**Background**

Car parks replace staffed toll booths with pay stations, and many owners want one that drivers notice and like. We are a specialist maker that sells through dealers, who install and service what we build. We need a robot-shaped parking toll kiosk: an outdoor pay station with a screen, a code scanner, a banknote acceptor and a ticket printer. It is a middle-priced product, at 200 a year. Our works cuts, forms, welds, machines, coats and assembles, and buys castings, mouldings, prints, rubber, glass, wiring and electronics from regional suppliers.

**Goals**

- Show a payment code, scan a phone, take notes, print a ticket, call a control room with sound and picture, and release the barrier.
- Read as a friendly robot with rounded outlines.
- Screen of at least 13 inches, its centre 1200 to 1500 mm above the pad; everything a driver's hand uses between 650 and 1200 mm.
- Hold 300 notes, and paper for at least 600 tickets of 80 mm.
- One attendant changes paper on site, without access to cash or live mains.

**Constraints**

- At most 650 wide, 300 deep and 1650 mm high; at most 60 kg. 500 mm is free behind it for service.
- Existing pads have four M12 anchors on 300 x 180 mm. Mains, network and lane cables rise between them.
- 220 V supply, 80 W at most. The barrier needs a dry contact; the vehicle detector gives 12 to 24 V.
- Notes from 130 x 63 to 155 x 77 mm. Paper 58 mm wide, on rolls of 80 mm with a 12 mm core.
- Outdoors in rain, and in still air of 35 °C with 800 W/m² of sun.
- Loads: 200 N pushed against the head, 300 N leaning on an arm, 100 N on anything that projects from the front, 100 N at the edge of an open door, and a 300 N pull at a lock.

# The design

**What the lane asks of a robot**

The 200 N push sizes the standing parts. At the top of a 1500 mm body it gives 200 × 1.5 = 300 N m at the pad. From the plinth's rear edge to the front anchors is 215 mm, so they pull with 1.4 kN, or 0.7 kN each. Cash calls for a strong skin, sun for a cooled screen, and 200 a year for little tooling.

**Design decisions**

1. **The skin is the safe.** Moulded covers over a frame would give soft shapes, but they need large tools for 200 sets, and a steel cash enclosure inside. I weld the body from sheet: 1.5 mm DC01 for torso, arms and head, 2 mm for plinth, legs and neck, and S235 plate of 4 mm at joints, hinges and locks.

2. **Rounded outlines from rolled bands.** A press-brake fold has a radius of about one thickness. Instead, each torso or head is a flat front and a rear frame on a strip rolled at its corners, R20 and R22. The strip's seam lies underneath.

3. **The door is at the back.** A front door would carry buttons, speakers, scanner, acceptor and printer, with all their leads across the hinge. The rear door carries a fan lead and an earth strap. Open at 90 degrees, it reaches about 400 mm behind the plinth.

4. **The two paper machines size the torso.** The acceptor's flange is 141 mm wide and the printer with its brackets 159 mm. Side by side they span 363 mm, within a clear opening of 373. The acceptor reaches 206 mm back from the front wall, which leaves 5.6 mm to the shut door. The torso is 456 x 200 x 640 mm.

5. **Joints that spread the push.**
   - Legs: eight M8 bolts at each end. Above the plinth the moment is 200 × 1.354 = 271 N m. Over 128 mm and four bolts, that is 0.53 kN each.
   - Neck: four M6 studs at each end. At the torso's roof, 78 N m over 43 mm puts 0.9 kN in each of two studs. Plates of 4 mm spread it into the 1.5 mm skin.
   - Arms: separate boxes on four M5 studs, with nuts behind the locked door, so a damaged arm can be changed. Leaning gives 300 × 0.064 = 19 N m, only 43 N over the 442 mm between stud rows.

6. **A door that seals and stays open.** A collar presses 1.6 mm into EPDM sponge. At 25 kPa on its 1.5 mm edge, about 1.87 m long, that is 70 N. Hinges and two cam locks share it. A 300 N pull adds to at most 35 N at one lock, against 650 N that its cam bears. A bar covers the gap at the free edge. A sliding link stops the door at 110 degrees: 100 N at the edge is 41.8 N m, and the link's lever is 66 mm, so it carries 630 N. Both hinges therefore have backing plates. A leaf spring presses the link's pin into a notch.

7. **Paper comes out to the attendant.** A fixed printer would keep its inlet behind the roll. Printer and roll ride on ball slides with 105 mm of travel, which brings the roll's axis from 78 mm inside the door's inner face to 27 mm outside it. The paper path falls at 60 degrees, so a cut ticket slides into the pocket without a powered presenter.

8. **Cash has its own key.** The acceptor is bought, with a locked box whose lock differs from the door's. Its path is 80 mm wide. A 63 mm note against one wall reaches 23 mm past the middle, where the far rollers start at 19 mm, so both rows grip it.

9. **Drives come with their units.**

| Motion | Needed | Available |
|---|---|---|
| Stacker, 22 mm crank | 8 N: 0.18 N m | 0.32 N m |
| Cutter, 3 mm crank | 12 N: 0.036 N m | 0.06 N m |
| Note rollers, 8 mm radius | 175 mm in 1 s | 298 rpm: 250 mm/s, with 7.5 N at the rims |
| Platen, 6 mm radius | 80 mm in 1 s | 159 rpm: 100 mm/s, with 4 N at the paper |

   Roller and platen shafts run in plain bores of their units.

10. **The sun heats the screen.** Louvres alone leave the panel at an estimated 88 to 100 °C, above its 85 °C rating. Two 80 mm fans behind filters blow at its back from 20 mm away. The estimate falls to 63 to 71 °C.

11. **Mains under steel.** Cables enter through glands, with mains 152 mm from the signal cables. Breaker, surge protector and 12 V supply sit under a screwed steel cover; only the fronts of the two rail devices show. The 12 V branches draw 2.9 + 2 + 1 + 0.7 = 6.6 A from an 8.5 A supply. The lane's circuits share no wire with the kiosk: a relay and an optocoupler on the relay board part them.

12. **Leads that move.** The printer's leads hang in a bow that takes up the drawer's travel. The door's leads loop down its hinge side. Head leads make drip loops below the neck and pass a gland into the head. Each kind of circuit has its own plug.

**Making**

- Flat sheet and plate: laser cut. Bands: laser cut, then rolled.
- Door and head cover: turret punched, because of their louvres.
- Weldments: edges of the large inner plates sealed by weld, dipped in primer so that it reaches the cavities, then powder coated.
- Inner brackets: galvanised DX51D, 1.5 mm, laser cut and folded, with no coat.
- Two hoods and the ticket pocket: PA12, printed in powder and painted; 200 of each do not repay moulds.
- Gaskets and filters: foam, cut with steel-rule dies.
- Roll spindle: turned. Dots and diffusers: laser-cut acrylic.
- Relay board: made to our layout.
- Bought: display, glass, camera, scanner, speakers, buttons, acceptor, printer, slides, computer, power units, fans, locks, hinges and fasteners.

**Assembly and service**

1. Weld and coat the shells. Bolt legs to plinth from below, and torso to legs from inside.
2. Hang the arms, then set on neck and head.
3. Fit camera, glass, display and straps. Plug in the fans and close the head.
4. Fit hoods, pocket, chute, buttons, speakers and scanner to the front wall.
5. Fit relay board, computer, acceptor and power plate; wire them, and close the mains cover.
6. Fit the printer drawer, built on the bench.
7. Hang the door open, pin its stay, then shut and lock it.
8. On site, check that the pad's feed has a two-pole isolator that takes a padlock, or fit one in its distribution board. Lock it off and prove the pad's cable dead. Only then anchor the kiosk, take off the mains cover, lead in the pad's cables and connect them, and screw on this cover and the plinth's.

For paper, the attendant opens the door, draws out the drawer and slides a roll onto its spindle.

**Check against the brief**

| Target | Verdict |
|---|---|
| Size | Met: 583 x 254 x 1500 mm, with screw heads |
| Mass, 60 kg | To be tested: about 55 kg by the parts' volumes and listed weights |
| Screen | Met: 15 inches, centre at 1343 mm |
| Hand heights | Met: 726 to 1058 mm |
| 300 notes | To be tested: 36 mm of notes and 31 of stacker stroke leave 3 mm in 70 of travel, but 0.12 mm a used note is a guess, and 0.13 fills it. If worn notes stand thicker, the box must be deeper |
| 600 tickets | Met: 61 m of 0.08 mm paper gives about 760 |
| Note and paper sizes | Met: 80 mm note path, 159 mm inside the note box, 62 mm ticket slot, 11.5 mm spindle head in the 12 mm core |
| Rounded robot | Met: R15 to R22 on head, torso and arms |
| Pad and service space | Met: holes on 300 x 180; 400 of 500 mm used |
| Cash and mains kept from the attendant | Met: separate key, screwed cover |
| Call, barrier, detector | To be tested: camera, microphone and speakers are fitted; the barrier's relay and the detector's optocoupler stand on the relay board, whose transistors, diodes, resistors and regulator are not drawn and must first be laid out |
| 80 W | To be tested: all branches together take 79 W before supply losses. Without the acceptor it is 67 W, so the computer must print only while the acceptor is idle and have it refuse notes until the ticket is cut, a rule that isn't in the model yet; supply losses and the acceptor's idle draw may take at most 13 W together |
| Push, lean, door and lock loads | Fasteners hold: 0.53 kN on an M8 bolt of 21 kN proof load, 0.9 kN on an M6 stud of 6.2 kN, 335 of 650 N at a lock. Sheet and welds round them, hinges and stay are still to be worked out; whole body to be tested |
| 100 N on projections | To be tested |
| Rain, sun | To be tested |
| Middle price | Not costed: parts and work must be priced before release |

Weak spots still open:

- The ticket hood has two screws only 5 mm above its lower edge. 100 N at its tip, 25 mm out, pulls each with 250 N. Unless a pull-out test in PA12 bears that, the cheeks must reach lower: 10 mm more makes it 83 N.
- A push on the glass reaches two flat straps. They rely on the display's stiff back to carry it to their ends. Alone, with 100 N in its middle, each reaches about 370 MPa, past the usual yield of DX51D, so they need folded edges.
- Nothing reports a stopped head fan, and with both stopped the panel overheats in full sun. The fans need a speed signal to the computer, and how far switching off the backlight then cools the panel must be worked out.
- The anchors lie 30 mm outside the plinth hatch at each side, so their nuts need a ratchet turned in sideways.
- The breaker, behind the door, is the only stop. With it off, its inlet and the surge protector stay live, so the pad's feed must have a two-pole isolator, locked off before the mains cover is unscrewed. It belongs in the car park's distribution board, outside the kiosk, and the dealer fits one where it is missing.

design.py (build123d, millimetres) builds the pieces and their assembly, and ends with product, the parts list, where each made piece names the folder of its shop programs. Its other words: bodies: what moves as one, the first standing still; joins: how the copies of a body hold; joints: a tree, each at 0 in the pose drawn; stops: copies that meet at the end of a range; loops: pins that close a linkage; couples: gears, screws, belts and cables; followers: pushed along until they touch; springs: their two ends; cables: drawn only; order: each copy with the way it comes from, and how far; show: about six seconds of the product at work; stands: false if it is held, hung or bolted down; mounted: what a wall, door or bench holds; along: threaded on before the wire is fixed; bends: pressed aside as the other moves; carries: the load of its use; yearly: how many are made in a year; spec: the ratings, loads, sizes and flows of such a product; turn: leaves its place by turning; drives: what moves each axis. Part 1 of 5:

FILE: design.py
"""Robot-shaped parking toll kiosk: a welded sheet steel body round a screen, a code scanner, a note acceptor and a ticket printer."""
import math

from build123d import *


# Sheet and plate. Folds have an inside radius of one thickness.
SKIN, HEAVY, PLATE = 1.5, 2, 4
SEAM = 0.2  # root gap where a rolled band closes on itself
JOINT, JOINT_GASKET_T, STUD_HEAD = 1.6, 2.5, {4: 11, 5: 12, 6: 14}  # arms and neck stand on the heads of their weld studs, with foam squeezed round them
CLEAR = {3: 3.4, 4: 4.5, 5: 5.5, 6: 6.6, 8: 9}  # ISO 273 clearance holes
CLINCH = (5.4, 7.9, 2)  # M4 clinch nut: shank, body, height
STUD_HOLE, STUD_SEAT = 5, 1  # brackets stand on the flanges of M4 weld studs
STANDOFF_D, STANDOFF_H = 4.2, 8
STUD_EDGE, FOOT = 13, 24  # from a bracket's wall to its studs, and to the end of its foot

# Plinth
PLINTH_W, PLINTH_D, PLINTH_H, PLINTH_R = 372, 250, 146, 18
PLINTH_GAP = 1  # seam in the middle of the top; a weld to the deck seals its root
DECK_W = 330
ANCHOR_T, ANCHOR_HOLE, ANCHOR_X, ANCHOR_Y = 5, 14, 150, 90  # for four M12 floor anchors
ANCHOR_WINDOW = (268, 136)
HATCH, HATCH_Z, HATCH_LAP = (240, 84), 70, 20

# Legs
LEGS_W, LEGS_D, LEGS_H = 284, 150, 324
GROOVE_W, GROOVE_D = 22, 12
WEB_W = 44
LEG_BOLT_X, LEG_BOLT_Y = (35, 118), 53
DUCT, DUCT_X = (50, 90), 76  # cable way of each leg
WELD_NUT_PILOT = 10.5  # DIN 929 M8

# Torso
TORSO_W, TORSO_D, TORSO_H, TORSO_R = 456, 200, 640, 20
TORSO_LOW = PLINTH_H + LEGS_H
TORSO_Z, TORSO_TOP = TORSO_LOW + TORSO_H / 2, TORSO_LOW + TORSO_H
FACE, WALL = -TORSO_D / 2, -TORSO_D / 2 + SKIN  # y of the front wall, outside and inside
FLOOR_W = 320
DRAIN_D, DRAIN_X, DRAIN_Y = 5, 185, -85  # in the floor, for what comes in at the two slots
GLAND_HOLE, GLANDS = 20.5, [(DUCT_X, -29), (-DUCT_X, -20), (-DUCT_X, 20)]  # M20 x 1.5: mains, network, lane signals
BUTTON_X, BUTTON_Z, BUTTON_HOLE = 101, 1031, 19.2
SPEAKER_Z, GRILLE_ROWS, GRILLE_PITCH, GRILLE_HOLE = 970, (4, 6, 6, 4), (6.6, 7), 2.5
SPEAKER_W, SPEAKER_PITCH = 60, 50
SCANNER_Z, SCANNER_FACE, SCANNER_WINDOW = 1024, (53, 68), (38, 49)
SCANNER_D, SCANNER_STUDS = 55, (37, 26)
BEZEL_LAND, BEZEL_GASKET_T = 4, 1.5  # foam behind the wall, round the bezels of scanner and acceptor
NOTE_X, NOTE_Z, NOTE_SLOT = -107, 742, (84, 30)
NOTE_BEZEL = [side - 1 for side in NOTE_SLOT]
NOTE_HOOD_W, NOTE_HOOD_TOP, NOTE_HOOD_APRON, NOTE_HOOD_LOW, NOTE_HOOD_CHEEK = 110, 59, 15, -16, 11  # heights from the note path
NOTE_HOOD_SCREW_Z = (-4, 44)
HOOD_D, HOOD_WALL = 25, 3  # both hoods and the pocket
TICKET_X, TICKET_Z, TICKET_SLOT = 106, 825, (62, 10)  # slot for 58 mm paper
VISOR_W, VISOR_TOP, VISOR_DROP, VISOR_TIP, VISOR_SIDE, VISOR_CHEEK = 86, 839, 8, 30, 13, (8, 12)
VISOR_ROOT = 7
POCKET_W, POCKET_LOW, POCKET_H, POCKET_CHEEK = 80, 734, 72, 8
NOTCH_TOP, NOTCH_LOW, NOTCH_DEEP = 62, 33, 30
POCKET_SCREW_Z = (10, 64)  # from its bottom
RAMP_PITCH, RAMP_T, RAMP_H, RAMP_FOOT = 22, 2, 38, 2  # three ramps lead the ticket's foot to the wall
TIPPER_W, TIPPER_D, TIPPER_Z = 7, 5, (40, 46, 54)  # two ribs then tip its top forward
PILOT, PILOT_DEEP = 2.3, 10  # for tapping screws 2.9
EARTH_STUDS = [(-5, 524), (-130, 560)]  # one for the mains earth, under the mains cover; one for the strap to the door
CLAMP, CLAMP_WAY = (13, 30, 16), (9, 25)  # cable clamp, and its opening
FRONT_CLAMP_Y, REAR_CLAMP_Y, CLAMP_Z, TOP_CLAMP_Z = -70, 78, (630, 740), 1010  # on the left wall
ROOF_CLAMP_X, ROOF_CLAMP_Y = (-125, 10, 145), 45

# Service door
OPENING_W, OPENING_H, OPENING_R = 376, 570, 15
DOOR_W, DOOR_H, DOOR_GAP = 412, 598, 1.5
LOCK_X, LOCK_Z, LOCK_GRIP, LOCK_HOLE = 165, 210, 20.2, (19.2, 16.2)  # two cam locks 19 x 20, so far from the door's middle
LOCK_PLATE, LOCK_PLATE_X, LOCK_PLAY = (36, 60), 160, 0.4  # backs each lock, between stiffener and gasket
PRY_GUARD, PRY_GAP = (14, 560), 2  # covers the gap under the door's free edge
DOOR_Y = TORSO_D / 2 - SKIN - PLATE + LOCK_GRIP  # outer face: the cam bears on the latch plate
DOOR_IN, DOOR_DEEP = DOOR_Y - SKIN, DOOR_Y - TORSO_D / 2 - DOOR_GAP
DOOR_SWING = 110  # where its stay stops it
GASKET_T, GASKET_W, GASKET_SQUEEZE = 5, 16, 1.6  # soft EPDM sponge, 25 kPa at this squeeze: 70 N on the whole collar
HINGE_D, HINGE_L, HINGE_PIN, HINGE_LIFT, HINGE_RING = 10, 50, 6, 18, 1  # weld-on hinge 10 x 50
HINGE_NOSE, HINGE_Z = 1, 210  # its welding rib, and its height from the door's middle
HINGE_X, HINGE_Y = -(DOOR_W + HINGE_D) / 2 - HINGE_NOSE, (TORSO_D + HINGE_D) / 2 + HINGE_NOSE
HINGE_PLATE_L, HINGE_BAR = 160, (10, 100)  # plates behind the hinges, in frame and door
LATCH, CAM, CAM_DRIVE = (30, 70), (32, 20, 4), 8  # each cam bears 650 N
CAM_RAMP = (14, 3.2)  # width and depth: it gathers twice the gasket's squeeze, at 0.4 N m on the key
LOUVRE, LOUVRE_PITCH = (70, 10, 5), 16  # length, width, height
OUTLET_X, OUTLET_Z, OUTLET_ROWS = 42, 1000, 5  # a field of louvres: one in the door, two in the head
LOUVRE_MAT = (164, 86, 5)  # behind each field, against spray, dust and insects
FAN_Z, FAN_ROWS, GUARD_WIRE = 600, 5, 1.6
FAN_S, FAN_T, FAN_PITCH, FAN_BORE, FAN_HUB, FAN_BLADES = 80, 25, 71.5, 76.4, 35, 7  # standard 80 mm fan
TRAY, TRAY_DEEP, TRAY_STUD_Z = 100, 12, 30
RIB_X, RIB_L, RIB_W, RIB_DEEP, RIB_FOOT = 112, 480, 26, 14, 15
DOOR_STUD, DOOR_CLAMP = (-130, 550), (-160, 635)  # earth stud and cable clamp
SWITCH_AT, SWITCH_TAB, SWITCH_HOLE, SWITCH_TRAVEL = (172, 940), (46, 24), 12.5, (-2.5, 3.5)  # travel from the shut door

# Door stay: a link from a post on the torso's floor to a pin that slides in a track on the door
STAY_AT, STAY_L, STAY_W = (-75, 68), 235, 22
STAY_PIN, STAY_HEAD, STAY_SHOULDER, STAY_WASHER, STAY_RETAINER = 8, 13, 10, 1.6, 3  # ISO 7379 shoulder screw, nylon washer and DIN 7349 washer
POST_W, POST_D, POST_H = 50, 30, 50
TRACK_X, TRACK_W, TRACK_Y, TRACK_SLOT = (-165, 172), 28, 96, 8.4
HOLD_DEEP, HOLD_ANGLE = 5, 85  # the notch that holds the door open
STAY_Z = TORSO_LOW + SKIN + PLATE + POST_H  # top of post and track
HOLD_T, HOLD_W, HOLD_L, HOLD_PRESS = 0.8, 10, 55, 3  # a leaf presses the pin's head toward the notch with 5.5 N, and with 2 N at its bottom; the link drags with 0.3 N
HOLD_CREST, HOLD_RAMP, HOLD_RAMP_ANGLE = 4, 32, 20  # the leaf runs so far past the notch, then falls away to meet the pin
HOLD_FOOT, HOLD_STUDS, HOLD_Z = 33, (12, 26), STAY_Z + 12  # its foot on the door, above the link

# Arms
ARM_W, ARM_D, ARM_H, ARM_R, ARM_Z = 62, 170, 478, 15, 815
ARM_SCREW_Y, ARM_SCREW_Z, ARM_HOLE, ARM_SLOT = 50, 221, 7, 11  # the torso's holes take 1.8 of error in the studs' pitch across, its lower slots 3.8 upright
ARM_LAND, ARM_MARGIN = (12, 28), 4  # the gasket's width at the sides and at the ends, and how far its seat reaches past it
ARM_GROMMET, ARM_DRAIN_Y = (30, 1005), 65  # y and z of the lamp's cable; a drain at each end of the arm's floor
DOT_D, DOT_T, DOT_PITCH, DOTS = 21, 2, 65.5, 6
DIFFUSER_D, DIFFUSER_T, LAMP_L = 32, 3, 350

# Neck and head
NECK_W, NECK_D, NECK_H, HEAD_Y = 276, 60, 45, -45
NECK_LOW, NECK_TOP = TORSO_TOP + JOINT, TORSO_TOP + NECK_H - JOINT
NECK_BOLT_X, NECK_BOLT_Y, NECK_DUCT_X, NECK_DUCT_D = 115, 18, -55, 40
NECK_CABLES = {"display": (4.5, 0, 4), "backlight": (3.5, -3, -2.5), "camera": (3.5, 3, -2.5)}  # diameter, and place in the head's gland
HEAD_GLAND_HOLE, HEAD_DRAIN_X = 25.5, 165  # M25 x 1.5; the drains lie beside the neck
DOUBLER_W, ROOF_D = 350, 120  # plates that spread the neck's load in head and torso
GROMMET = {"neck": (25, 20, 30), "arm": (12, 8, 16)}  # hole, bore, flange
HEAD_W, HEAD_D, HEAD_H, HEAD_R = 394, 80, 345, 22
HEAD_LOW = TORSO_TOP + NECK_H
HEAD_Z, HEAD_FACE, HEAD_BACK = HEAD_LOW + HEAD_H / 2, HEAD_Y - HEAD_D / 2, HEAD_Y + HEAD_D / 2
HEAD_WALL = HEAD_FACE + SKIN
SCREEN, SCREEN_Z = (308, 232), 1343
LCD, LCD_ACTIVE = (326.5, 253.5, 12), (304.1, 228.1)  # standard 15-inch panel
GLASS, TAPE_T, TAPE_GAP = (324, 251, 3), 2, 1.4  # foam tape, free and squeezed
SCREEN_PIN, SCREEN_PIN_X, SCREEN_PLAY = (5, 22), 100, 1  # six weld pins guide the display, with room for its tolerance and their own; the straps hold it
LCD_Y = HEAD_WALL + 2 * TAPE_GAP + GLASS[2]
STRAP_W, STRAP_H, STRAP_Z, STRAP_FOOT, STRAP_STUD = 333, 60, 80, 18, 11
STRAP_DEEP = LCD_Y + LCD[2] - HEAD_WALL
DRIVER, DRIVER_X = (90, 44), 60
CAMERA_Z, CAMERA_HOLE, IR_X, IR_PITCH, IR_HOLE, MIC_RISE, MIC_HOLE = 1184, 18, 18.5, 8.3, 4.5, 14, 2
CAMERA_STUD_X, CAMERA_STAND, IR_WINDOW = 30, 11, (9, 26, 1)
HEAD_LAND, LUG_R, LUG_INSET, LUG_X, LUG_Z = 11, 10, 14, 65, 140  # rear frame, with screws along all four sides
COVER_INSET, COVER_GASKET_T, DIMPLE_D, DIMPLE_H = 3, 2, 9, 1.3  # the cover stands on dimples, with its gasket squeezed round them
COVER_IN = HEAD_BACK + DIMPLE_H
HEAD_LOUVRE_Z, HEAD_FAN_X = 100, 90  # two fans blow 7 l/s of filtered air at the display's back, and it leaves above and below

# Plugs. Each kind of circuit has its own series and number of ways, so that no supply fits a data socket.
SERIES = {"VH": (3.96, 4, 7, 14), "XH": (2.5, 3.2, 4.1, 10), "PH": (2, 3.8, 3.2, 8), "DF14": (1.25, 3, 2.6, 6), "MSTB": (5.08, 5.08, 7, 20)}  # pitch, ends, depth, height
PLUG_KINDS = {"Power": ("VH", 2), "Load": ("XH", 2), "Door": ("XH", 3), "Button": ("XH", 4), "Signal": ("XH", 9), "Speaker": ("PH", 2), "Serial": ("PH", 3),
              "USB": ("PH", 4), "Backlight": ("PH", 6), "LED": ("DF14", 5), "Display": ("DF14", 20), "Lane": ("MSTB", 4)}
SHROUD, SOCKET_RISE, GRIP = 0.8, 0.7, 0.06  # a socket's wall, its share of the plug's height, and its friction lock

# Sockets: kind, place on their board, and angle
LCD_SOCKETS = {"picture": ("Display", 25, 0, 0), "light": ("LED", -30, -20, 0)}
DRIVER_SOCKETS = {"feed": ("Backlight", -22, 0, 0), "light": ("LED", 22, 0, 0), "left head fan": ("Load", 36, 0, 90), "right head fan": ("Load", -36, 0, 90)}
CAMERA_SOCKETS, SCANNER_SOCKETS = {"data": ("USB", 0, 8, 0)}, {"data": ("USB", 0, 0, 0)}
MAIN_SOCKETS = {"display": ("Display", -24, 43, 0), "backlight": ("Backlight", 4, 43, 0), "camera": ("USB", -50, 43, 0), "left speaker": ("Speaker", 48, 44, 0),
                "right speaker": ("Speaker", -62, 22, 0), "scanner": ("USB", -62, 0, 0), "printer": ("USB", 14, -40, 0), "serial": ("Serial", 44, -38, 0),
                "power": ("Power", 44, -11, 0), "signals": ("Signal", 40, 31, 0)}
RELAY_SOCKETS = {"supply": ("Power", 42, -36, 0), "printer": ("Power", -8, -36, 0), "acceptor": ("Power", -24, -36, 0), "main": ("Power", -40, -36, 0),
                 "help": ("Button", -38, 42, 0), "ticket": ("Button", -20, 42, 0), "door": ("Door", -5, 42, 0), "signals": ("Signal", -52, 6, 90),
                 "lane": ("Lane", 53, 27, 90), "left lamp": ("Load", 53, 6, 90), "right lamp": ("Load", 53, -5, 90), "fan": ("Load", 53, -16, 90)}
READER_SOCKETS = {"power": ("Power", -20, 84.5, 0), "serial": ("Serial", -16, 55, 0)}
PRINTER_SOCKETS = {"power": ("Power", 14, 4, 0), "data": ("USB", -14, 9, 0)}

# The computer stands on the front wall, below the buttons and speakers; the relay board stands on the left wall
SHELF_RIM, SHELF_DEEP, SHELF_STUD = 5, 12, 20  # round the board; from the wall; from a foot's end to its stud
BOARD_T, BOARD_INSET, BOARD_HOLE = 1.6, 5, 3.2
MAIN, MAIN_X, MAIN_Z = (150, 100), -79, 880
MAIN_NETWORK, MAIN_USB, MAIN_SINK_X = -28, (-8, 10, 28), -12  # ports along its left edge
RELAY, RELAY_Y, RELAY_Z, RELAY_CORNER, POWER_PIN = (120, 100), 10, 905, 3, 1.7
BOARD_RELAY, BOARD_FUSE, OPTOCOUPLER = (19, 15.5, 15.5), (9.6, 23, 11), (4.6, 6.5, 3.5)  # on the relay board, between its sockets

# Power plate and mains cover
POWER_W, POWER_H, POWER_DEEP, POWER_X, POWER_Z, POWER_STUD_Z = 160, 260, 20, 75, 665, 120
POWER_Y = WALL + POWER_DEEP + SKIN
SUPPLY, SUPPLY_Z, SUPPLY_PITCH = (129, 97, 30), 740, 9.5
SUPPLY_SCREWS, DRIVER_HOLE = [(58, -42), (-58, 42)], 10  # both driven from the door's side; ways for a driver to the pocket's lower screws
RAIL_L, RAIL_W, RAIL_H, RAIL_Z, RAIL_SCREW_X = 150, 35, 7.5, 605, 66  # EN 60715 top-hat rail
MODULE, BLOCK = (36, 85, 68), (8, 50, 42)  # two-pole module and earth terminal on that rail
BREAKER_X, SURGE_X, BLOCK_X = 112, 75, (41, 50)
NOSE = 0.53  # the share of a module's height that stands through the cover
MAINS_W, MAINS_H, MAINS_Z, MAINS_GAP, PILLAR_L = 210, 286, 656, 5, 80  # the cover's inside, its gap to the wall, and its pillars
MAINS_SLOT, MAINS_VENT, MAINS_VENT_PITCH, MAINS_VENTS = 11, (100, 3), 12, 6  # too narrow for a finger
EDGE_H, EDGE_WALL, SLOT_FLARE, SLOT_MOUTH = 5, 1.5, 6, 40  # a rubber channel lines each cable slot, and runs round its flared mouth
LOW_VOLT_Y, LOW_VOLT_Z, SHEATH_Z = GLANDS[0][1], 759, 528  # where the 12 V pair leaves it, and where the mains cable's sheath ends inside

# Note acceptor, from the note path at the front wall
NOTE = (77, 155, 0.1)  # the largest note; the smallest is 63 x 130
READER_W, READER_L, READER_TOP, READER_LOW, CHANNEL_W, PATH_H = 94, 198, 70, -16, 82, 2.4
READER_STUD_X, READER_STUD_Z, READER_FLANGE = 64, (-28, 48), 4
ROLLER_D, ROLLER_Y, ROLLER_PITCH, ROLLER_SHAFT, IDLER_D = 16, 21, 70, 5, 8
ROLLER_X, ROLLER_W = 22, 6  # both rows grip the smallest note, even against a wall
IDLER_PIN, IDLER_L, IDLER_FLOAT = 3, 11, 0.5  # each idler's pins float in upright slots
LEAF_T, LEAF_L, LEAF_ROOT, LEAF_PRESS = 0.4, 16, 5, 0.3  # a forked leaf under the pins presses with 2.3 N
ROLLER_Z, IDLER_Z = (ROLLER_D + NOTE[2]) / 2, -(IDLER_D + NOTE[2]) / 2
LEAF_Z = IDLER_Z - IDLER_PIN / 2 + LEAF_PRESS
ROLLER_YS = [ROLLER_Y + k * ROLLER_PITCH for k in range(3)]
LINK_YS = [y + ROLLER_PITCH / 2 for y in ROLLER_YS[:2]]
FEED_MODULE, FEED_TEETH, FEED_GEAR_W = 1, {"pinion": 12, "link": 50, "roller": 20}, 4
FEED_MOTOR = (LINK_YS[0], ROLLER_Z + FEED_MODULE * (FEED_TEETH["pinion"] + FEED_TEETH["link"]) / 2)
MOTOR_D, MOTOR_L, MOTOR_SHAFT = 25, 34, 4
STACK_CRANK, STACK_AT, STACK_PIN, STACK_FIN = 22, (LINK_YS[1], 30), 5, (3, 60, 61)
STACK_GAP, STACK_W = 32, 24  # the plate goes 31 under the box's lips; a note's wing is 28 at most
SENSOR_Y, ENTRY_Y, SENSOR_H = 34, 14, 5  # reading head and entry sensor, in windows of the note path's roof
SENSOR, ENTRY_SENSOR = (76, 6), (12, 4)
BOX_Y, BOX_TOP, BOX_LOW, BOX_WALL, BOX_OUT = 34, -9.5, -98, 2, 180
LID_Y, LID_T, LID_GROOVE = BOX_Y + 1, 1.5, 1  # the box's front end slides up, once the box is out
BOX_MID, BOX_FLOOR_Z, BOX_FLOOR_T, BOX_SPRING_Y = (BOX_Y + READER_L) / 2, BOX_TOP - 1.5, 3, 40
BOX_TRAVEL = 70  # of its sprung floor: 36 for 300 used notes, and 31 for the stacker
BOX_SPRING, BOX_SEAT = (30, 0.9), (27.6, 3)  # two springs, 100 long when free, press with 1.6 N empty and 7.8 N at the end
BOX_SPRING_L = BOX_FLOOR_Z - BOX_FLOOR_T - BOX_LOW - BOX_WALL
CATCH_W, CATCH_T, CATCH_Z, CATCH_LIFT = 20, 3, (-13, 30), 5  # latch behind the note box
CATCH_NOSE = 5  # the ramp on the latch's nose reaches above the box's top edge
TONGUE, TONGUE_Z = (8, 19, 3), 20  # the latch's tongue reaches inside, under the cam of the box's own lock
BOX_LOCK_D, BOX_LOCK_L, BOX_LOCK_Z, BOX_PLUG_D = 16, 16, 48, 11
READER_BOARD_Y, READER_CLAMP_Y = (20, 112), 137

# Ticket printer, from the platen's nip; the paper runs toward -y
PAPER_W, PAPER_T, TICKET_L = 58, 0.08, 80  # 58 mm thermal paper
SLOPE, NIP, PATH_Z = 60, 57, TICKET_Z - 2  # the paper path falls to the slot at this angle, from so far
PRINTER_W, PRINTER_Y, PRINTER_Z, CHEEK_X = 88, (-19, 33), (-34, 17), (30, 33)
PRINTER_SCREWS = [(-10, -26), (25, 8)]
PLATEN_D, PLATEN_SHAFT = 12, 4
PLATEN_Z = -(PLATEN_D + PAPER_T) / 2
PAPER_MODULE, PAPER_TEETH = 0.5, {"pinion": 12, "wheel": 30, "hub": 14, "platen": 35}  # an eighth of a mm a step
REDUCER_AT = (PAPER_MODULE * (PAPER_TEETH["platen"] + PAPER_TEETH["hub"]) / 2, PLATEN_Z)
STEPPER_AT = (REDUCER_AT[0], PLATEN_Z - PAPER_MODULE * (PAPER_TEETH["wheel"] + PAPER_TEETH["pinion"]) / 2)
CUT_Y, CUT_CRANK, CUT_Z, CUT_PIN, BLADE_W = -13, 3, -22, 3, 63
HORN_X, HORN_Z = 29.5, 3  # beside the paper, the blade's horns always ride on the fixed blade
BOW_SPAN, BOW_W, BOW_T, BOW_Z, BOW_PRESS = 24, 5, 0.4, -9.5, 0.3  # a bowed leaf presses the blades together with 5 N
INLET, INLET_FLARE = 1.3, (10, 9)  # the paper guides' gap, and the width and length of their funnel
CHUTE_T, CHUTE_W, CHUTE_L, CHUTE_DROP, CHUTE_SLOPE = 1, 84, 36, 32, 55  # flatter than the paper, so that it starts well under the printer's exit
ROLL_D, ROLL_CORE, ROLL_Y, ROLL_Z, LOOP_R = 80, 12, 35, 885, 25
SPINDLE_D, SPINDLE_ROOT, SPINDLE_HEAD, SPINDLE_TIP = 9, 16, 11.5, 6  # the roll's core passes the head and drops behind it
SPINDLE_SEAT, SPINDLE_LAND, SPINDLE_NOSE = PAPER_W + 1, 2, 5.5
SPINDLE_SCREW, SPINDLE_TAP, SPINDLE_DRILL = 5, 10, 13.5
SPINDLE_SHOULDER = (PRINTER_W - SPINDLE_SEAT) / 2  # keeps the roll in line with the printer
ROLL_SAG = (ROLL_CORE - SPINDLE_D) / 2  # the roll hangs on the spindle's neck
SPINDLE_L = SPINDLE_SHOULDER + SPINDLE_SEAT + SPINDLE_LAND + SPINDLE_NOSE

# Printer drawer, from the front wall and the middle of its slides
SLIDE_H, SLIDE_L, SLIDE_DEEP, SLIDE_T, SLIDE_BALL, SLIDE_TRAVEL = 27, 150, 10, 1.2, 3.5, 105  # ball slides
SLIDE_Y, SLIDE_Z, SLIDE_HOLES, SLIDE_COLLAR = 6.5, 819, (25, 125), 3
SLIDE_X = PRINTER_W / 2 + SKIN + SLIDE_DEEP
BRACKET_H, BRACKET_TOP, BRACKET_GUSSET, BRACKET_STUD_Z = 30, 77, 38, (-3, 65)
CRADLE_H, CRADLE_TOP, CRADLE_NOSE, CRADLE_BOSS = 26, 93, 58, 16  # the printer's arms
PULL_Y, PULL_L = 178, 26  # finger tab on the right arm
LEAD_Y, LEAD_Z, LEAD_TAB = 88.5, 19, (34, 20)  # tab on the left arm, for the clamp of the printer's leads

UP, DOWN, BACK, FORE, RIGHT, LEFT = (0, 0, 1), (0, 0, -1), (0, 1, 0), (0, -1, 0), (1, 0, 0), (-1, 0, 0)
ON, UNDER = (Align.CENTER, Align.CENTER, Align.MIN), (Align.CENTER, Align.CENTER, Align.MAX)


def both(half, middle=0):
    return middle - half, middle + half


def grid(us, vs):
    return [(u, v) for u in us for v in vs]


def row(count, pitch, middle=0):
    return [middle + (k - (count - 1) / 2) * pitch for k in range(count)]


def toward(way, point):
    """A place at point, with its z along way."""
    return Plane(point, z_dir=way).location


def spot(frame, *point):
    """Where a point of a unit lies in the kiosk."""
    return tuple((frame * Pos(*point)).position)


def holes(d, points):
    with Locations(*points):
        Circle(d / 2, mode=Mode.SUBTRACT)


def block(xs, ys, zs, mode=Mode.ADD):
    with Locations((sum(xs) / 2, sum(ys) / 2, sum(zs) / 2)):
        Box(abs(xs[1] - xs[0]), abs(ys[1] - ys[0]), abs(zs[1] - zs[0]), mode=mode)


def pocket(xs, ys, zs):
    block(xs, ys, zs, Mode.SUBTRACT)


def rod(d, length, way, points, mode=Mode.ADD):
    with Locations(*[toward(way, p) for p in points]):
        Cylinder(d / 2, length, align=ON, mode=mode)


def bore(d, length, way, points):
    rod(d, length, way, points, Mode.SUBTRACT)


def strip(path, t, radii=None):
    """Section of a bent strip: the metal lies left of path; radii are the bends' inside radii."""
    path = [Vector(p) for p in path]
    lefts = [Vector(0, 0, 1).cross(b - a).normalized() for a, b in zip(path, path[1:])]
    turns = list(zip(path[1:], lefts, lefts[1:], radii or [t] * len(path)))
    far = [path[0] + lefts[0] * t, *(p + (a + b) * (t / (1 + a.dot(b))) for p, a, b, _ in turns), path[-1] + lefts[-1] * t]
    with BuildSketch() as section:
        with BuildLine():
            FilletPolyline(*path, radius=[r + t * (a.cross(b).Z > 0) for _, a, b, r in turns])
            FilletPolyline(*far, radius=[r + t * (a.cross(b).Z < 0) for _, a, b, r in turns])
            Line(path[0], far[0])
            Line(path[-1], far[-1])
        make_face()
    return section.sketch


def band(w, h, r):
    """Section of a strip rolled round four corners, with its seam at the bottom."""
    return strip([(SEAM / 2, -h / 2), (w / 2, -h / 2), (w / 2, h / 2), (-w / 2, h / 2), (-w / 2, -h / 2), (-SEAM / 2, -h / 2)], SKIN, [r - SKIN] * 4)


def hat(w, deep, foot, seat=STUD_SEAT):
    """Section of a bracket that stands on two feet, w wide and so deep inside."""
    return strip([(-w / 2 - foot, seat), (-w / 2, seat), (-w / 2, deep), (w / 2, deep), (w / 2, seat), (w / 2 + foot, seat)], SKIN)


def louvres(points):
    """Punched hoods on the face z = SKIN, open toward -y."""
    l, w, h = LOUVRE
    base = [(-l / 2, -w / 2, 0), (l / 2, -w / 2, 0), (l / 2, w / 2, 0), (-l / 2, w / 2, 0)]
    wedge = ConvexPolyhedron([*base, (h - l / 2, -w / 2, h), (l / 2 - h, -w / 2, h)], mode=Mode.PRIVATE)
    for z, mode in ((SKIN, Mode.ADD), (0, Mode.SUBTRACT)):
        with Locations(*[(x, y, z) for x, y in points]):
            add(wedge, mode=mode)


def gear(module, teeth, phase=0):
    """Involute spur gear, 20 degrees, with a tooth at the angle phase."""
    pitch = module * teeth / 2
    base, root, tip = pitch * math.cos(math.radians(20)), pitch - 1.25 * module, pitch + module
    involute = lambda r: math.tan(math.acos(base / r)) - math.acos(base / r)
    half = lambda r: math.degrees((math.pi / 2 - 0.08) / teeth + involute(pitch) - involute(max(r, base)))
    radii = [root, *(max(root, base) + (tip - max(root, base)) * f for f in (0.2, 0.45, 0.7, 1))]
    flanks = [(r, -half(r)) for r in radii] + [(r, half(r)) for r in radii[::-1]]
    with BuildSketch() as wheel:
        Polygon(*[Vector(r, 0).rotate(Axis.Z, phase + k * 360 / teeth + a) for k in range(teeth) for r, a in flanks], align=None)
    return wheel.sketch


def plug_size(kind):
    series, ways = PLUG_KINDS[kind]
    pitch, ends, deep, high = SERIES[series]
    return pitch * (ways - 1) + ends, deep, high


def headers(sockets, z):
    """Shrouded headers on a board's face, each with the slot for its plug's key."""
    for kind, x, y, angle in sockets.values():
        w, deep, high = plug_size(kind)
        with Locations(Pos(x, y, z) * Rot(0, 0, angle)):
            Box(w + 2 * SHROUD, deep + 2 * SHROUD, SOCKET_RISE * high, align=ON)
            pocket(both(w / 2), both(deep / 2), (1, SOCKET_RISE * high))
            pocket(both(0.7, w / 4), (0, deep / 2 + SHROUD), (1, SOCKET_RISE * high))


def board_holes(size, x=0, z=0):
    return grid(both(size[0] / 2 - BOARD_INSET, x), both(size[1] / 2 - BOARD_INSET, z))


def shelf_studs(w, h):
    return grid(both(w / 2 + SHELF_RIM + STUD_EDGE), both(h / 2 + SHELF_RIM - SHELF_STUD))


def stay_pin(angle):
    """Where the stay's pin lies along its track, with the door open so far."""
    post = (Vector(STAY_AT) - Vector(HINGE_X, HINGE_Y)).rotate(Axis.Z, -angle)
    return HINGE_X + post.X + math.sqrt(STAY_L ** 2 - (TRACK_Y - HINGE_Y - post.Y) ** 2)


# Hole and stud patterns that several pieces share
LEG_BOLTS = grid([s * x for s in (-1, 1) for x in LEG_BOLT_X], both(LEG_BOLT_Y))
HATCH_SCREWS = grid(both((HATCH[0] + HATCH_LAP) / 2), both(HATCH[1] / 2 - HATCH_LAP / 2))
NECK_BOLTS = grid(both(NECK_BOLT_X), both(NECK_BOLT_Y))
DOT_PLACES = grid([ARM_W / 2], row(DOTS, DOT_PITCH))
ARM_SCREWS = grid(both(ARM_SCREW_Y), both(ARM_SCREW_Z))
LUGS = grid(both(LUG_X), both(HEAD_H / 2 - LUG_INSET)) + grid(both(HEAD_W / 2 - LUG_INSET), row(3, LUG_Z))
PIN_X, PIN_Z = ((side + SCREEN_PIN[0]) / 2 + SCREEN_PLAY for side in LCD[:2])
SCREEN_PINS = grid(both(SCREEN_PIN_X), both(PIN_Z)) + grid(both(PIN_X), [0])
FAN_SCREWS = grid(both(FAN_PITCH / 2), both(FAN_PITCH / 2))
HOLD_ROOT = stay_pin(DOOR_SWING) - HOLD_L
HOLD_STUD_X = [HOLD_ROOT - x for x in HOLD_STUDS]
TRAY_STUDS = grid(both(TRAY / 2 + STUD_EDGE), both(TRAY_STUD_Z))
DOOR_LOUVRES = grid([0], row(FAN_ROWS, LOUVRE_PITCH, FAN_Z - TORSO_Z)) + grid(both(OUTLET_X), row(OUTLET_ROWS, LOUVRE_PITCH, OUTLET_Z - TORSO_Z))
HEAD_LOUVRES = grid(both(HEAD_FAN_X), row(FAN_ROWS, LOUVRE_PITCH)) + grid(both(OUTLET_X), [z for middle in both(HEAD_LOUVRE_Z) for z in row(OUTLET_ROWS, LOUVRE_PITCH, middle)])
NOTE_HOOD_SCREWS = grid(both((NOTE_HOOD_W - NOTE_HOOD_CHEEK) / 2), NOTE_HOOD_SCREW_Z)
VISOR_SCREWS = grid(both((VISOR_W - VISOR_CHEEK[0]) / 2), [-VISOR_CHEEK[1] / 2 - 1])
POCKET_SCREWS = grid(both((POCKET_W - POCKET_CHEEK) / 2), POCKET_SCREW_Z)
FRONT_SCREWS = ([(NOTE_X + x, NOTE_Z + z) for x, z in NOTE_HOOD_SCREWS] + [(TICKET_X + x, VISOR_TOP + z) for x, z in VISOR_SCREWS]
                + [(TICKET_X + x, POCKET_LOW + z) for x, z in POCKET_SCREWS])
CHUTE_SCREW_Z = POCKET_LOW + POCKET_SCREW_Z[1]
CHUTE_Z = PATH_Z + SKIN * math.tan(math.radians(SLOPE)) - 2  # where the chute leaves the wall, just under the paper
POWER_STUDS = grid(both(POWER_W / 2 + STUD_EDGE), both(POWER_STUD_Z))
DRIVER_SCREWS = board_holes(DRIVER, DRIVER_X)
CABLE_SLOTS = [Plane((GLANDS[0][0] - POWER_X, 0, -MAINS_H / 2), x_dir=BACK, z_dir=DOWN), Plane((-MAINS_W / 2, 0, LOW_VOLT_Z - MAINS_Z), x_dir=BACK, z_dir=LEFT)]
POWER_PINS = [(u, y, 0) for kind, x, y, _ in RELAY_SOCKETS.values() if kind == "Power" for u in both(SERIES["VH"][0] / 2, x)]

# Where the units stand
ACCEPTOR = Pos(NOTE_X, WALL, NOTE_Z)
PRINTER = Pos(TICKET_X, FACE, PATH_Z) * Rot(SLOPE, 0, 0) * Pos(0, NIP, 0)
REARWARD = Plane((0, 0, 0), x_dir=LEFT, z_dir=BACK).location  # z to the rear, y up
FORWARD = Plane.XZ.location  # z to the front, y up


# ---------------------------------------------------------------- plinth and legs
def plinth_outline():
    with BuildSketch() as outline:
        Rectangle(PLINTH_W, PLINTH_H, align=(Align.CENTER, Align.MIN))
        fillet(outline.vertices().group_by(Axis.Y)[-1], PLINTH_R)
    return outline.sketch


def leg_openings(bolt):
    holes(bolt, LEG_BOLTS)
    with Locations(*grid(both(DUCT_X), [0])):
        SlotOverall(DUCT[1], DUCT[0], rotation=90, mode=Mode.SUBTRACT)


def make_plinth_front():
    with BuildPart() as part:
        with BuildSketch(Plane.XZ):
            add(plinth_outline())
        extrude(amount=-HEAVY)
    return part.part


def make_plinth_back():
    with BuildPart() as part:
        with BuildSketch(Plane.XZ):
            add(plinth_outline())
            with Locations((0, HATCH_Z)):  # hatch to the floor anchors
                RectangleRounded(*HATCH, 10, mode=Mode.SUBTRACT)
                holes(CLINCH[0], HATCH_SCREWS)
        extrude(amount=HEAVY)
    return part.part


def make_plinth_half():
    with BuildPart() as part:
        with BuildSketch(Plane.XZ):
            add(strip([(PLINTH_W / 2, 0), (PLINTH_W / 2, PLINTH_H), (PLINTH_GAP / 2, PLINTH_H)], HEAVY, [PLINTH_R - HEAVY]))
        extrude(amount=PLINTH_D / 2 - HEAVY, both=True)
        bore(CLEAR[8], HEAVY, DOWN, [(x, y, PLINTH_H) for x, y in LEG_BOLTS if x > 0])
        with BuildSketch(Plane.XY.offset(PLINTH_H)):
            with Locations((DUCT_X, 0)):
                SlotOverall(DUCT[1], DUCT[0], rotation=90)
        extrude(amount=-HEAVY, mode=Mode.SUBTRACT)
    return part.part


def make_plinth_deck():
    with BuildPart() as part:
        with BuildSketch():
            RectangleRounded(DECK_W, PLINTH_D - 2 * HEAVY, 4)
            leg_openings(CLEAR[8])
        extrude(amount=PLATE)
    return part.part


def make_anchor_plate():
    with BuildPart() as part:
        with BuildSketch():
            RectangleRounded(PLINTH_W - 2 * HEAVY, PLINTH_D - 2 * HEAVY, 4)
            RectangleRounded(*ANCHOR_WINDOW, 15, mode=Mode.SUBTRACT)
            holes(ANCHOR_HOLE, grid(both(ANCHOR_X), both(ANCHOR_Y)))
        extrude(amount=ANCHOR_T)
    return part.part


def make_access_cover():
    with BuildPart() as part:
        with BuildSketch(Plane.XZ):
            RectangleRounded(HATCH[0] + 2 * HATCH_LAP, HATCH[1] + HATCH_LAP, 6)
            holes(CLEAR[4], HATCH_SCREWS)
        extrude(amount=-SKIN)
    return part.part


def make_leg():
    """A channel whose two lips are the sides of the groove between the legs."""
    inner, outer, y = GROOVE_W / 2, LEGS_W / 2, LEGS_D / 2
    with BuildPart() as part:
        with BuildSketch():
            add(strip([(inner, GROOVE_D - y), (inner, -y), (outer, -y), (outer, y), (inner, y), (inner, y - GROOVE_D)], HEAVY))
        extrude(amount=LEGS_H - 2 * PLATE)
    return part.part


def make_leg_web():
    with BuildPart() as part:
        with BuildSketch(Plane.XZ):
            Rectangle(WEB_W, LEGS_H - 2 * PLATE, align=(Align.CENTER, Align.MIN))
        extrude(amount=-HEAVY)
    return part.part


def make_leg_flange():
    with BuildPart() as part:
        with BuildSketch():
            RectangleRounded(LEGS_W, LEGS_D, 2 * HEAVY)
            leg_openings(WELD_NUT_PILOT)
        extrude(amount=PLATE)
    return part.part


# ---------------------------------------------------------------- torso
def make_torso_front():
    grille = [(x, z) for count, z in zip(GRILLE_ROWS, row(len(GRILLE_ROWS), GRILLE_PITCH[1])) for x in row(count, GRILLE_PITCH[0])]
    with BuildPart() as part:
        with BuildSketch(Plane.XZ):
            RectangleRounded(TORSO_W, TORSO_H, TORSO_R)
            with Locations((0, -TORSO_Z)):
                holes(BUTTON_HOLE, grid(both(BUTTON_X), [BUTTON_Z]))
                with Locations(*grid(both(BUTTON_X), [SPEAKER_Z])):
                    holes(GRILLE_HOLE, grille)
                with Locations((0, SCANNER_Z)):
                    RectangleRounded(SCANNER_FACE[0] + 0.6, SCANNER_FACE[1] + 0.6, 1, mode=Mode.SUBTRACT)
                with Locations((NOTE_X, NOTE_Z)):
                    RectangleRounded(*NOTE_SLOT, 1, mode=Mode.SUBTRACT)
                with Locations((TICKET_X, TICKET_Z)):
                    RectangleRounded(*TICKET_SLOT, 1, mode=Mode.SUBTRACT)
                holes(CLEAR[3], FRONT_SCREWS)  # behind the hoods and the pocket
        extrude(amount=-SKIN)
    return part.part


def make_torso_rim():
    with BuildPart() as part:
        with BuildSketch(Plane.XZ):
            add(band(TORSO_W, TORSO_H, TORSO_R))
        extrude(amount=TORSO_D / 2 - SKIN, both=True)
        bore(CLEAR[8], SKIN, UP, [(x, y, -TORSO_H / 2) for x, y in LEG_BOLTS])
        bore(GLAND_HOLE, SKIN, UP, [(x, y, -TORSO_H / 2) for x, y in GLANDS])
        bore(DRAIN_D, SKIN, UP, [(x, DRAIN_Y, -TORSO_H / 2) for x in both(DRAIN_X)])
        bore(CLEAR[6], SKIN, DOWN, [(x, HEAD_Y + y, TORSO_H / 2) for x, y in NECK_BOLTS])
        bore(GROMMET["neck"][0], SKIN, DOWN, [(NECK_DUCT_X, HEAD_Y, TORSO_H / 2)])
        with BuildSketch(Plane.YZ):  # each arm hangs in two holes, and its lower studs find two slots
            with Locations(*grid(both(ARM_SCREW_Y), [ARM_Z - TORSO_Z + ARM_SCREW_Z])):
                Circle(ARM_HOLE / 2)
            with Locations(*grid(both(ARM_SCREW_Y), [ARM_Z - TORSO_Z - ARM_SCREW_Z])):
                SlotOverall(ARM_SLOT, ARM_HOLE, rotation=90)
        extrude(amount=TORSO_W / 2, both=True, mode=Mode.SUBTRACT)
        bore(GROMMET["arm"][0], TORSO_W, RIGHT, [(-TORSO_W / 2, ARM_GROMMET[0], ARM_GROMMET[1] - TORSO_Z)])
    return part.part


def make_torso_frame():
    with BuildPart() as part:
        with BuildSketch(Plane.XZ):
            RectangleRounded(TORSO_W, TORSO_H, TORSO_R)
            RectangleRounded(OPENING_W + 2 * SEAM, OPENING_H + 2 * SEAM, OPENING_R + SEAM, mode=Mode.SUBTRACT)
        extrude(amount=SKIN)
    return part.part


def make_door_collar():
    """Stands round the door opening: it sheds rain, and its edge presses into the door's gasket."""
    with BuildPart() as part:
        with BuildSketch(Plane.XZ):
            add(band(OPENING_W, OPENING_H, OPENING_R))
        extrude(amount=-(DOOR_IN - GASKET_T + GASKET_SQUEEZE - TORSO_D / 2 + SKIN))
    return part.part


def make_floor_plate():
    """The glands stand on it and clamp it to the floor, so no water gathers round them."""
    with BuildPart() as part:
        with BuildSketch():
            RectangleRounded(FLOOR_W, TORSO_D - 2 * SKIN, 4)
            holes(CLEAR[8], LEG_BOLTS)
            holes(GLAND_HOLE, GLANDS)
        extrude(amount=PLATE)
    return part.part


def make_latch_plate():
    with BuildPart() as part:
        with BuildSketch(Plane.XZ):
            RectangleRounded(*LATCH, 4, align=(Align.MIN, Align.CENTER))
        extrude(amount=PLATE)
    return part.part


def make_pry_guard():
    with BuildPart() as part:
        with BuildSketch(Plane.YZ) as bar:
            Rectangle(*PRY_GUARD, align=(Align.MIN, Align.CENTER))
            fillet(bar.vertices().group_by(Axis.X)[-1], 10)
        extrude(amount=PLATE)
    return part.part


def make_hinge_plate():
    """Backs a hinge, from the door opening to the torso's side."""
    with BuildPart() as part:
        with BuildSketch(Plane.XZ):
            RectangleRounded((TORSO_W - OPENING_W) / 2, HINGE_PLATE_L, 4, align=(Align.MIN, Align.CENTER))
        extrude(amount=PLATE)
    return part.part


def make_switch_tab():
    with BuildPart() as part:
        with BuildSketch(Plane.XZ):
            with Locations((SWITCH_TAB[0] / 2 - 10, 0)):
                RectangleRounded(*SWITCH_TAB, 4)
            Circle(SWITCH_HOLE / 2, mode=Mode.SUBTRACT)
        extrude(amount=SKIN)
    return part.part


def bezel_gasket(w, h):
    with BuildPart() as part:
        with BuildSketch():
            RectangleRounded(w + 2 * BEZEL_LAND, h + 2 * BEZEL_LAND, 2)
            RectangleRounded(w, h, 1, mode=Mode.SUBTRACT)
        extrude(amount=BEZEL_GASKET_T)
    return part.part


def make_scanner_gasket():
    return bezel_gasket(*SCANNER_FACE)


def make_acceptor_gasket():
    return bezel_gasket(*NOTE_BEZEL)


# ---------------------------------------------------------------- door stay
def make_stay_post():
    with BuildPart() as part:
        with BuildSketch(Plane.XZ):
            add(strip([(POST_W / 2, -POST_H), (POST_W / 2, 0), (-POST_W / 2, 0), (-POST_W / 2, -POST_H)], PLATE))
        extrude(amount=POST_D / 2, both=True)
        Hole(STAY_PIN / 2 + 0.15)
    return part.part


def make_stay_link():
    with BuildPart() as part:
        with BuildSketch():
            SlotCenterPoint((STAY_L / 2, 0), (STAY_L, 0), STAY_W)
            holes(STAY_PIN + 0.3, [(0, 0), (STAY_L, 0)])
        extrude(amount=PLATE)
    return part.part


def make_stay_track():
    """Stands on edge on the door and stiffens it; the end of its slot stops the door.
    There the stay spring presses the pin into the notch, and the door stays open until a hand draws the link aside."""
    stop, shut = stay_pin(DOOR_SWING) + (TRACK_SLOT - STAY_PIN) / 2, stay_pin(0) + 3
    with BuildPart() as part:
        with BuildSketch() as plate:
            with Locations((TRACK_X[0], 0)):
                Rectangle(TRACK_X[1] - TRACK_X[0], TRACK_W, align=(Align.MIN, Align.MAX))
            fillet(plate.vertices().group_by(Axis.Y)[0], 10)
            with Locations(((stop + shut) / 2, TRACK_Y - DOOR_IN)):
                SlotCenterToCenter(shut - stop, TRACK_SLOT, mode=Mode.SUBTRACT)
            with Locations(Vector(stop, TRACK_Y - DOOR_IN) + Vector(HOLD_DEEP / 2, 0).rotate(Axis.Z, HOLD_ANGLE)):
                SlotCenterToCenter(HOLD_DEEP, TRACK_SLOT, rotation=HOLD_ANGLE, mode=Mode.SUBTRACT)
        extrude(amount=-PLATE)
    return part.part


def make_stay_spring():
    """Drawn free, from its root on the door. In the last 15 degrees of the door's swing the pin's head runs up its ramp and bends it aside."""
    crest = Vector(HOLD_L + HOLD_CREST, TRACK_Y - DOOR_IN + HOLD_DEEP - STAY_HEAD / 2 + HOLD_PRESS)
    tip = crest + Vector(HOLD_RAMP, 0).rotate(Axis.Z, -HOLD_RAMP_ANGLE)
    with BuildPart() as part:
        with BuildSketch():
            add(strip([tip, crest, (0, crest.Y), (0, -STUD_SEAT), (-HOLD_FOOT, -STUD_SEAT)], HOLD_T, [4 * HOLD_T] * 3))
        extrude(amount=HOLD_W / 2, both=True)
        bore(CLEAR[4], HOLD_T, FORE, [(-x, -STUD_SEAT, 0) for x in HOLD_STUDS])
    return part.part


# ---------------------------------------------------------------- door, drawn with its outside up
def lock_hole(play=0):
    with BuildSketch() as hole:
        Circle((LOCK_HOLE[0] + play) / 2)
        Rectangle(*(side + play for side in LOCK_HOLE), mode=Mode.INTERSECT)
    return hole.sketch


def make_door():
    lip = SKIN - DOOR_DEEP
    with BuildPart() as part:
        for plane, span, length in ((Plane.XZ, DOOR_W, DOOR_H), (Plane.YZ, DOOR_H, DOOR_W)):
            with BuildSketch(plane):
                add(strip([(span / 2, lip), (span / 2, SKIN), (-span / 2, SKIN), (-span / 2, lip)], SKIN))
            extrude(amount=length / 2 - 2 * SKIN, both=True)
        with BuildSketch():
            with Locations(*grid([-LOCK_X], both(LOCK_Z))):
                add(lock_hole())
        extrude(amount=SKIN, mode=Mode.SUBTRACT)
        louvres(DOOR_LOUVRES)
    return part.part


def make_door_stiffener():
    with BuildPart() as part:
        with BuildSketch():
            add(hat(RIB_W, RIB_DEEP, RIB_FOOT, 0))
        extrude(amount=RIB_L / 2, both=True)
    return part.part


def make_hinge_bar():
    """Backs a hinge, inside the door's lip."""
    with BuildPart() as part:
        with BuildSketch(Plane.YZ):
            RectangleRounded(*HINGE_BAR, 2, align=(Align.MAX, Align.CENTER))
        extrude(amount=PLATE)
    return part.part


def make_lock_plate():
    with BuildPart() as part:
        with BuildSketch():
            with Locations((LOCK_X - LOCK_PLATE_X, 0)):
                RectangleRounded(*LOCK_PLATE, 4)
            add(lock_hole(LOCK_PLAY), mode=Mode.SUBTRACT)
        extrude(amount=PLATE)
    return part.part


def make_door_gasket():
    with BuildPart() as part:
        with BuildSketch():
            for grow, mode in ((GASKET_W - SKIN, Mode.ADD), (-GASKET_W - SKIN, Mode.SUBTRACT)):
                RectangleRounded(OPENING_W + grow, OPENING_H + grow, OPENING_R + grow / 2, mode=mode)
        extrude(amount=GASKET_T)
    return part.part


def make_fan_tray():
    """Holds a filter against the inlet louvres of the door or the head's cover, and carries a fan."""
    top, end = TRAY_DEEP + SKIN, TRAY / 2 + SKIN
    with BuildPart() as part:
        with BuildSketch():
            add(hat(TRAY, TRAY_DEEP, FOOT))
        extrude(amount=TRAY / 2 - SKIN, both=True)
        with BuildSketch(Plane.YZ):
            add(strip([(0.5, -end), (top, -end), (top, end), (0.5, end)], SKIN))
        extrude(amount=TRAY / 2 - SKIN, both=True)
        bore(FAN_BORE, SKIN, BACK, [(0, TRAY_DEEP, 0)])
        bore(CLINCH[0], SKIN, BACK, [(x, TRAY_DEEP, z) for x, z in FAN_SCREWS])
        bore(STUD_HOLE, SKIN, BACK, [(x, STUD_SEAT, z) for x, z in TRAY_STUDS])
    return part.part


def make_filter_mat():
    with BuildPart() as part:
        with BuildSketch():
            for angle in (0, 90):  # a cross between the fan's four nuts
                RectangleRounded(TRAY - 0.4, FAN_PITCH - 9, 3, rotation=angle)
        extrude(amount=TRAY_DEEP)
    return part.part


def make_louvre_mat():
    with BuildPart() as part:
        with BuildSketch():
            RectangleRounded(*LOUVRE_MAT[:2], 3)
        extrude(amount=LOUVRE_MAT[2])
    return part.part

# ---------------------------------------------------------------- arms
def arm_outline():
    with BuildSketch() as outline:
        Rectangle(ARM_W, ARM_H, align=(Align.MIN, Align.CENTER))
        fillet(outline.vertices().group_by(Axis.X)[-1], ARM_R)
    return outline.sketch


def make_arm_front():
    with BuildPart() as part:
        with BuildSketch(Plane.XZ):
            add(arm_outline())
            holes(DOT_D + 0.4, DOT_PLACES)
        extrude(amount=-SKIN)
    return part.part


def make_arm_back():
    with BuildPart() as part:
        with BuildSketch(Plane.XZ):
            add(arm_outline())
        extrude(amount=SKIN)
    return part.part


def make_arm_rim():
    z, r = ARM_H / 2, ARM_R - SKIN
    with BuildPart() as part:
        with BuildSketch(Plane.XZ):
            add(strip([(0, -z), (ARM_W, -z), (ARM_W, z), (0, z)], SKIN, [r, r]))
        extrude(amount=ARM_D / 2 - SKIN, both=True)
        bore(DRAIN_D, SKIN, UP, [(ARM_W / 2, y, -z) for y in both(ARM_DRAIN_Y)])
    return part.part


def arm_land(margin):
    """The ring where an arm meets the torso."""
    w, h = ARM_D - 2 * SKIN, ARM_H - 2 * SKIN
    with BuildSketch() as land:
        RectangleRounded(w, h, 1)
        RectangleRounded(w - 2 * (ARM_LAND[0] + margin), h - 2 * (ARM_LAND[1] + margin), 6, mode=Mode.SUBTRACT)
    return land.sketch


def make_arm_frame():
    """Welded into the arm's open side: one flat seat for the whole gasket, and one blank for all four studs."""
    with BuildPart() as part:
        with BuildSketch(Plane.YZ):
            add(arm_land(ARM_MARGIN))
        extrude(amount=SKIN)
    return part.part


def make_arm_gasket():
    """Drawn free, in the middle of the joint that squeezes it by 36%."""
    with BuildPart() as part:
        with BuildSketch():
            add(arm_land(0), rotation=90)
            holes(STUD_HEAD[5] + 0.4, [(z, y) for y, z in ARM_SCREWS])
        extrude(amount=JOINT_GASKET_T)
    return part.part


def make_dot():
    with BuildPart() as part:
        Cylinder(DOT_D / 2, DOT_T, align=ON)
    return part.part


def make_diffuser():
    """Backs one dot and closes its hole."""
    with BuildPart() as part:
        Cylinder(DIFFUSER_D / 2, DIFFUSER_T, align=ON)
    return part.part


# ---------------------------------------------------------------- neck and head
def make_neck_wall():
    x, y = NECK_W / 2, NECK_D / 2
    with BuildPart() as part:
        with BuildSketch():
            add(strip([(-x, 0), (-x, -y), (x, -y), (x, 0)], HEAVY))
        extrude(amount=NECK_TOP - NECK_LOW)
    return part.part


def neck_openings(stud, duct):
    holes(stud, NECK_BOLTS)
    holes(duct, [(NECK_DUCT_X, 0)])


def make_roof_plate():
    with BuildPart() as part:
        with BuildSketch():
            with Locations((0, WALL - HEAD_Y)):
                RectangleRounded(DOUBLER_W, ROOF_D, 4, align=(Align.CENTER, Align.MIN))
            neck_openings(CLEAR[6], GROMMET["neck"][2])
        extrude(amount=PLATE)
    return part.part


def make_head_plate():
    with BuildPart() as part:
        with BuildSketch():
            RectangleRounded(DOUBLER_W, HEAD_D - 2 * SKIN, 4)
            neck_openings(CLEAR[6], HEAD_GLAND_HOLE)
            with Locations(*grid(both(DOUBLER_W / 2), [0])):  # open to the drains
                SlotCenterToCenter(DOUBLER_W - 2 * HEAD_DRAIN_X, 3 * DRAIN_D, mode=Mode.SUBTRACT)
        extrude(amount=PLATE)
    return part.part


def make_neck_flange():
    with BuildPart() as part:
        with BuildSketch():
            RectangleRounded(NECK_W - 2 * HEAVY, NECK_D - 2 * HEAVY, 4)
            holes(NECK_DUCT_D, [(NECK_DUCT_X, 0)])
        extrude(amount=PLATE)
    return part.part


def make_neck_gasket():
    with BuildPart() as part:
        with BuildSketch():
            RectangleRounded(NECK_W, NECK_D, 2 * HEAVY)
            neck_openings(STUD_HEAD[6] + 0.4, NECK_DUCT_D)
        extrude(amount=JOINT_GASKET_T)
    return part.part


def make_head_front():
    with BuildPart() as part:
        with BuildSketch(Plane.XZ):
            RectangleRounded(HEAD_W, HEAD_H, HEAD_R)
            with Locations((0, SCREEN_Z - HEAD_Z)):
                RectangleRounded(*SCREEN, 2, mode=Mode.SUBTRACT)
            with Locations((0, CAMERA_Z - HEAD_Z)):
                holes(CAMERA_HOLE, [(0, 0)])
                holes(IR_HOLE, grid(both(IR_X), row(3, IR_PITCH)))
                holes(MIC_HOLE, [(0, MIC_RISE)])
        extrude(amount=-SKIN)
    return part.part


def make_head_rim():
    with BuildPart() as part:
        with BuildSketch(Plane.XZ):
            add(band(HEAD_W, HEAD_H, HEAD_R))
        extrude(amount=HEAD_D / 2 - SKIN, both=True)
        bore(CLEAR[6], SKIN, UP, [(x, y, -HEAD_H / 2) for x, y in NECK_BOLTS])
        bore(HEAD_GLAND_HOLE, SKIN, UP, [(NECK_DUCT_X, 0, -HEAD_H / 2)])
        bore(DRAIN_D, SKIN, UP, [(x, 0, -HEAD_H / 2) for x in both(HEAD_DRAIN_X)])
    return part.part


def head_land(inset, hole):
    """The land round the head's rear opening, with a lug at each screw."""
    with BuildSketch() as land:
        RectangleRounded(HEAD_W - 2 * inset, HEAD_H - 2 * inset, HEAD_R - inset)
        RectangleRounded(HEAD_W - 2 * HEAD_LAND, HEAD_H - 2 * HEAD_LAND, HEAD_R - HEAD_LAND, mode=Mode.SUBTRACT)
        with Locations(*LUGS):
            Circle(LUG_R)
        holes(hole, LUGS)
    return land.sketch


def make_head_frame():
    with BuildPart() as part:
        with BuildSketch(Plane.XZ):
            add(head_land(0, CLINCH[0]))
        extrude(amount=SKIN)
    return part.part


def make_cover_gasket():
    with BuildPart() as part:
        with BuildSketch():
            add(head_land(COVER_INSET, DIMPLE_D + 2 * DIMPLE_H + 0.6))
        extrude(amount=COVER_GASKET_T)
    return part.part


def make_head_cover():
    with BuildPart() as part:
        with BuildSketch():
            RectangleRounded(HEAD_W - 2 * COVER_INSET, HEAD_H - 2 * COVER_INSET, HEAD_R - COVER_INSET)
        extrude(amount=SKIN)
        for z, mode in ((0, Mode.ADD), (SKIN, Mode.SUBTRACT)):
            with Locations(*[(x, y, z) for x, y in LUGS]):
                Cone(DIMPLE_D / 2, DIMPLE_D / 2 + DIMPLE_H, DIMPLE_H, align=UNDER, mode=mode)
        with Locations(*LUGS):
            Hole(CLEAR[4] / 2)
        louvres(HEAD_LOUVRES)
    return part.part


def make_screen_tape():
    with BuildPart() as part:
        with BuildSketch():
            RectangleRounded(*GLASS[:2], 2)
            RectangleRounded(SCREEN[0] + 1, SCREEN[1] + 1, 2, mode=Mode.SUBTRACT)
        extrude(amount=TAPE_T)
    return part.part
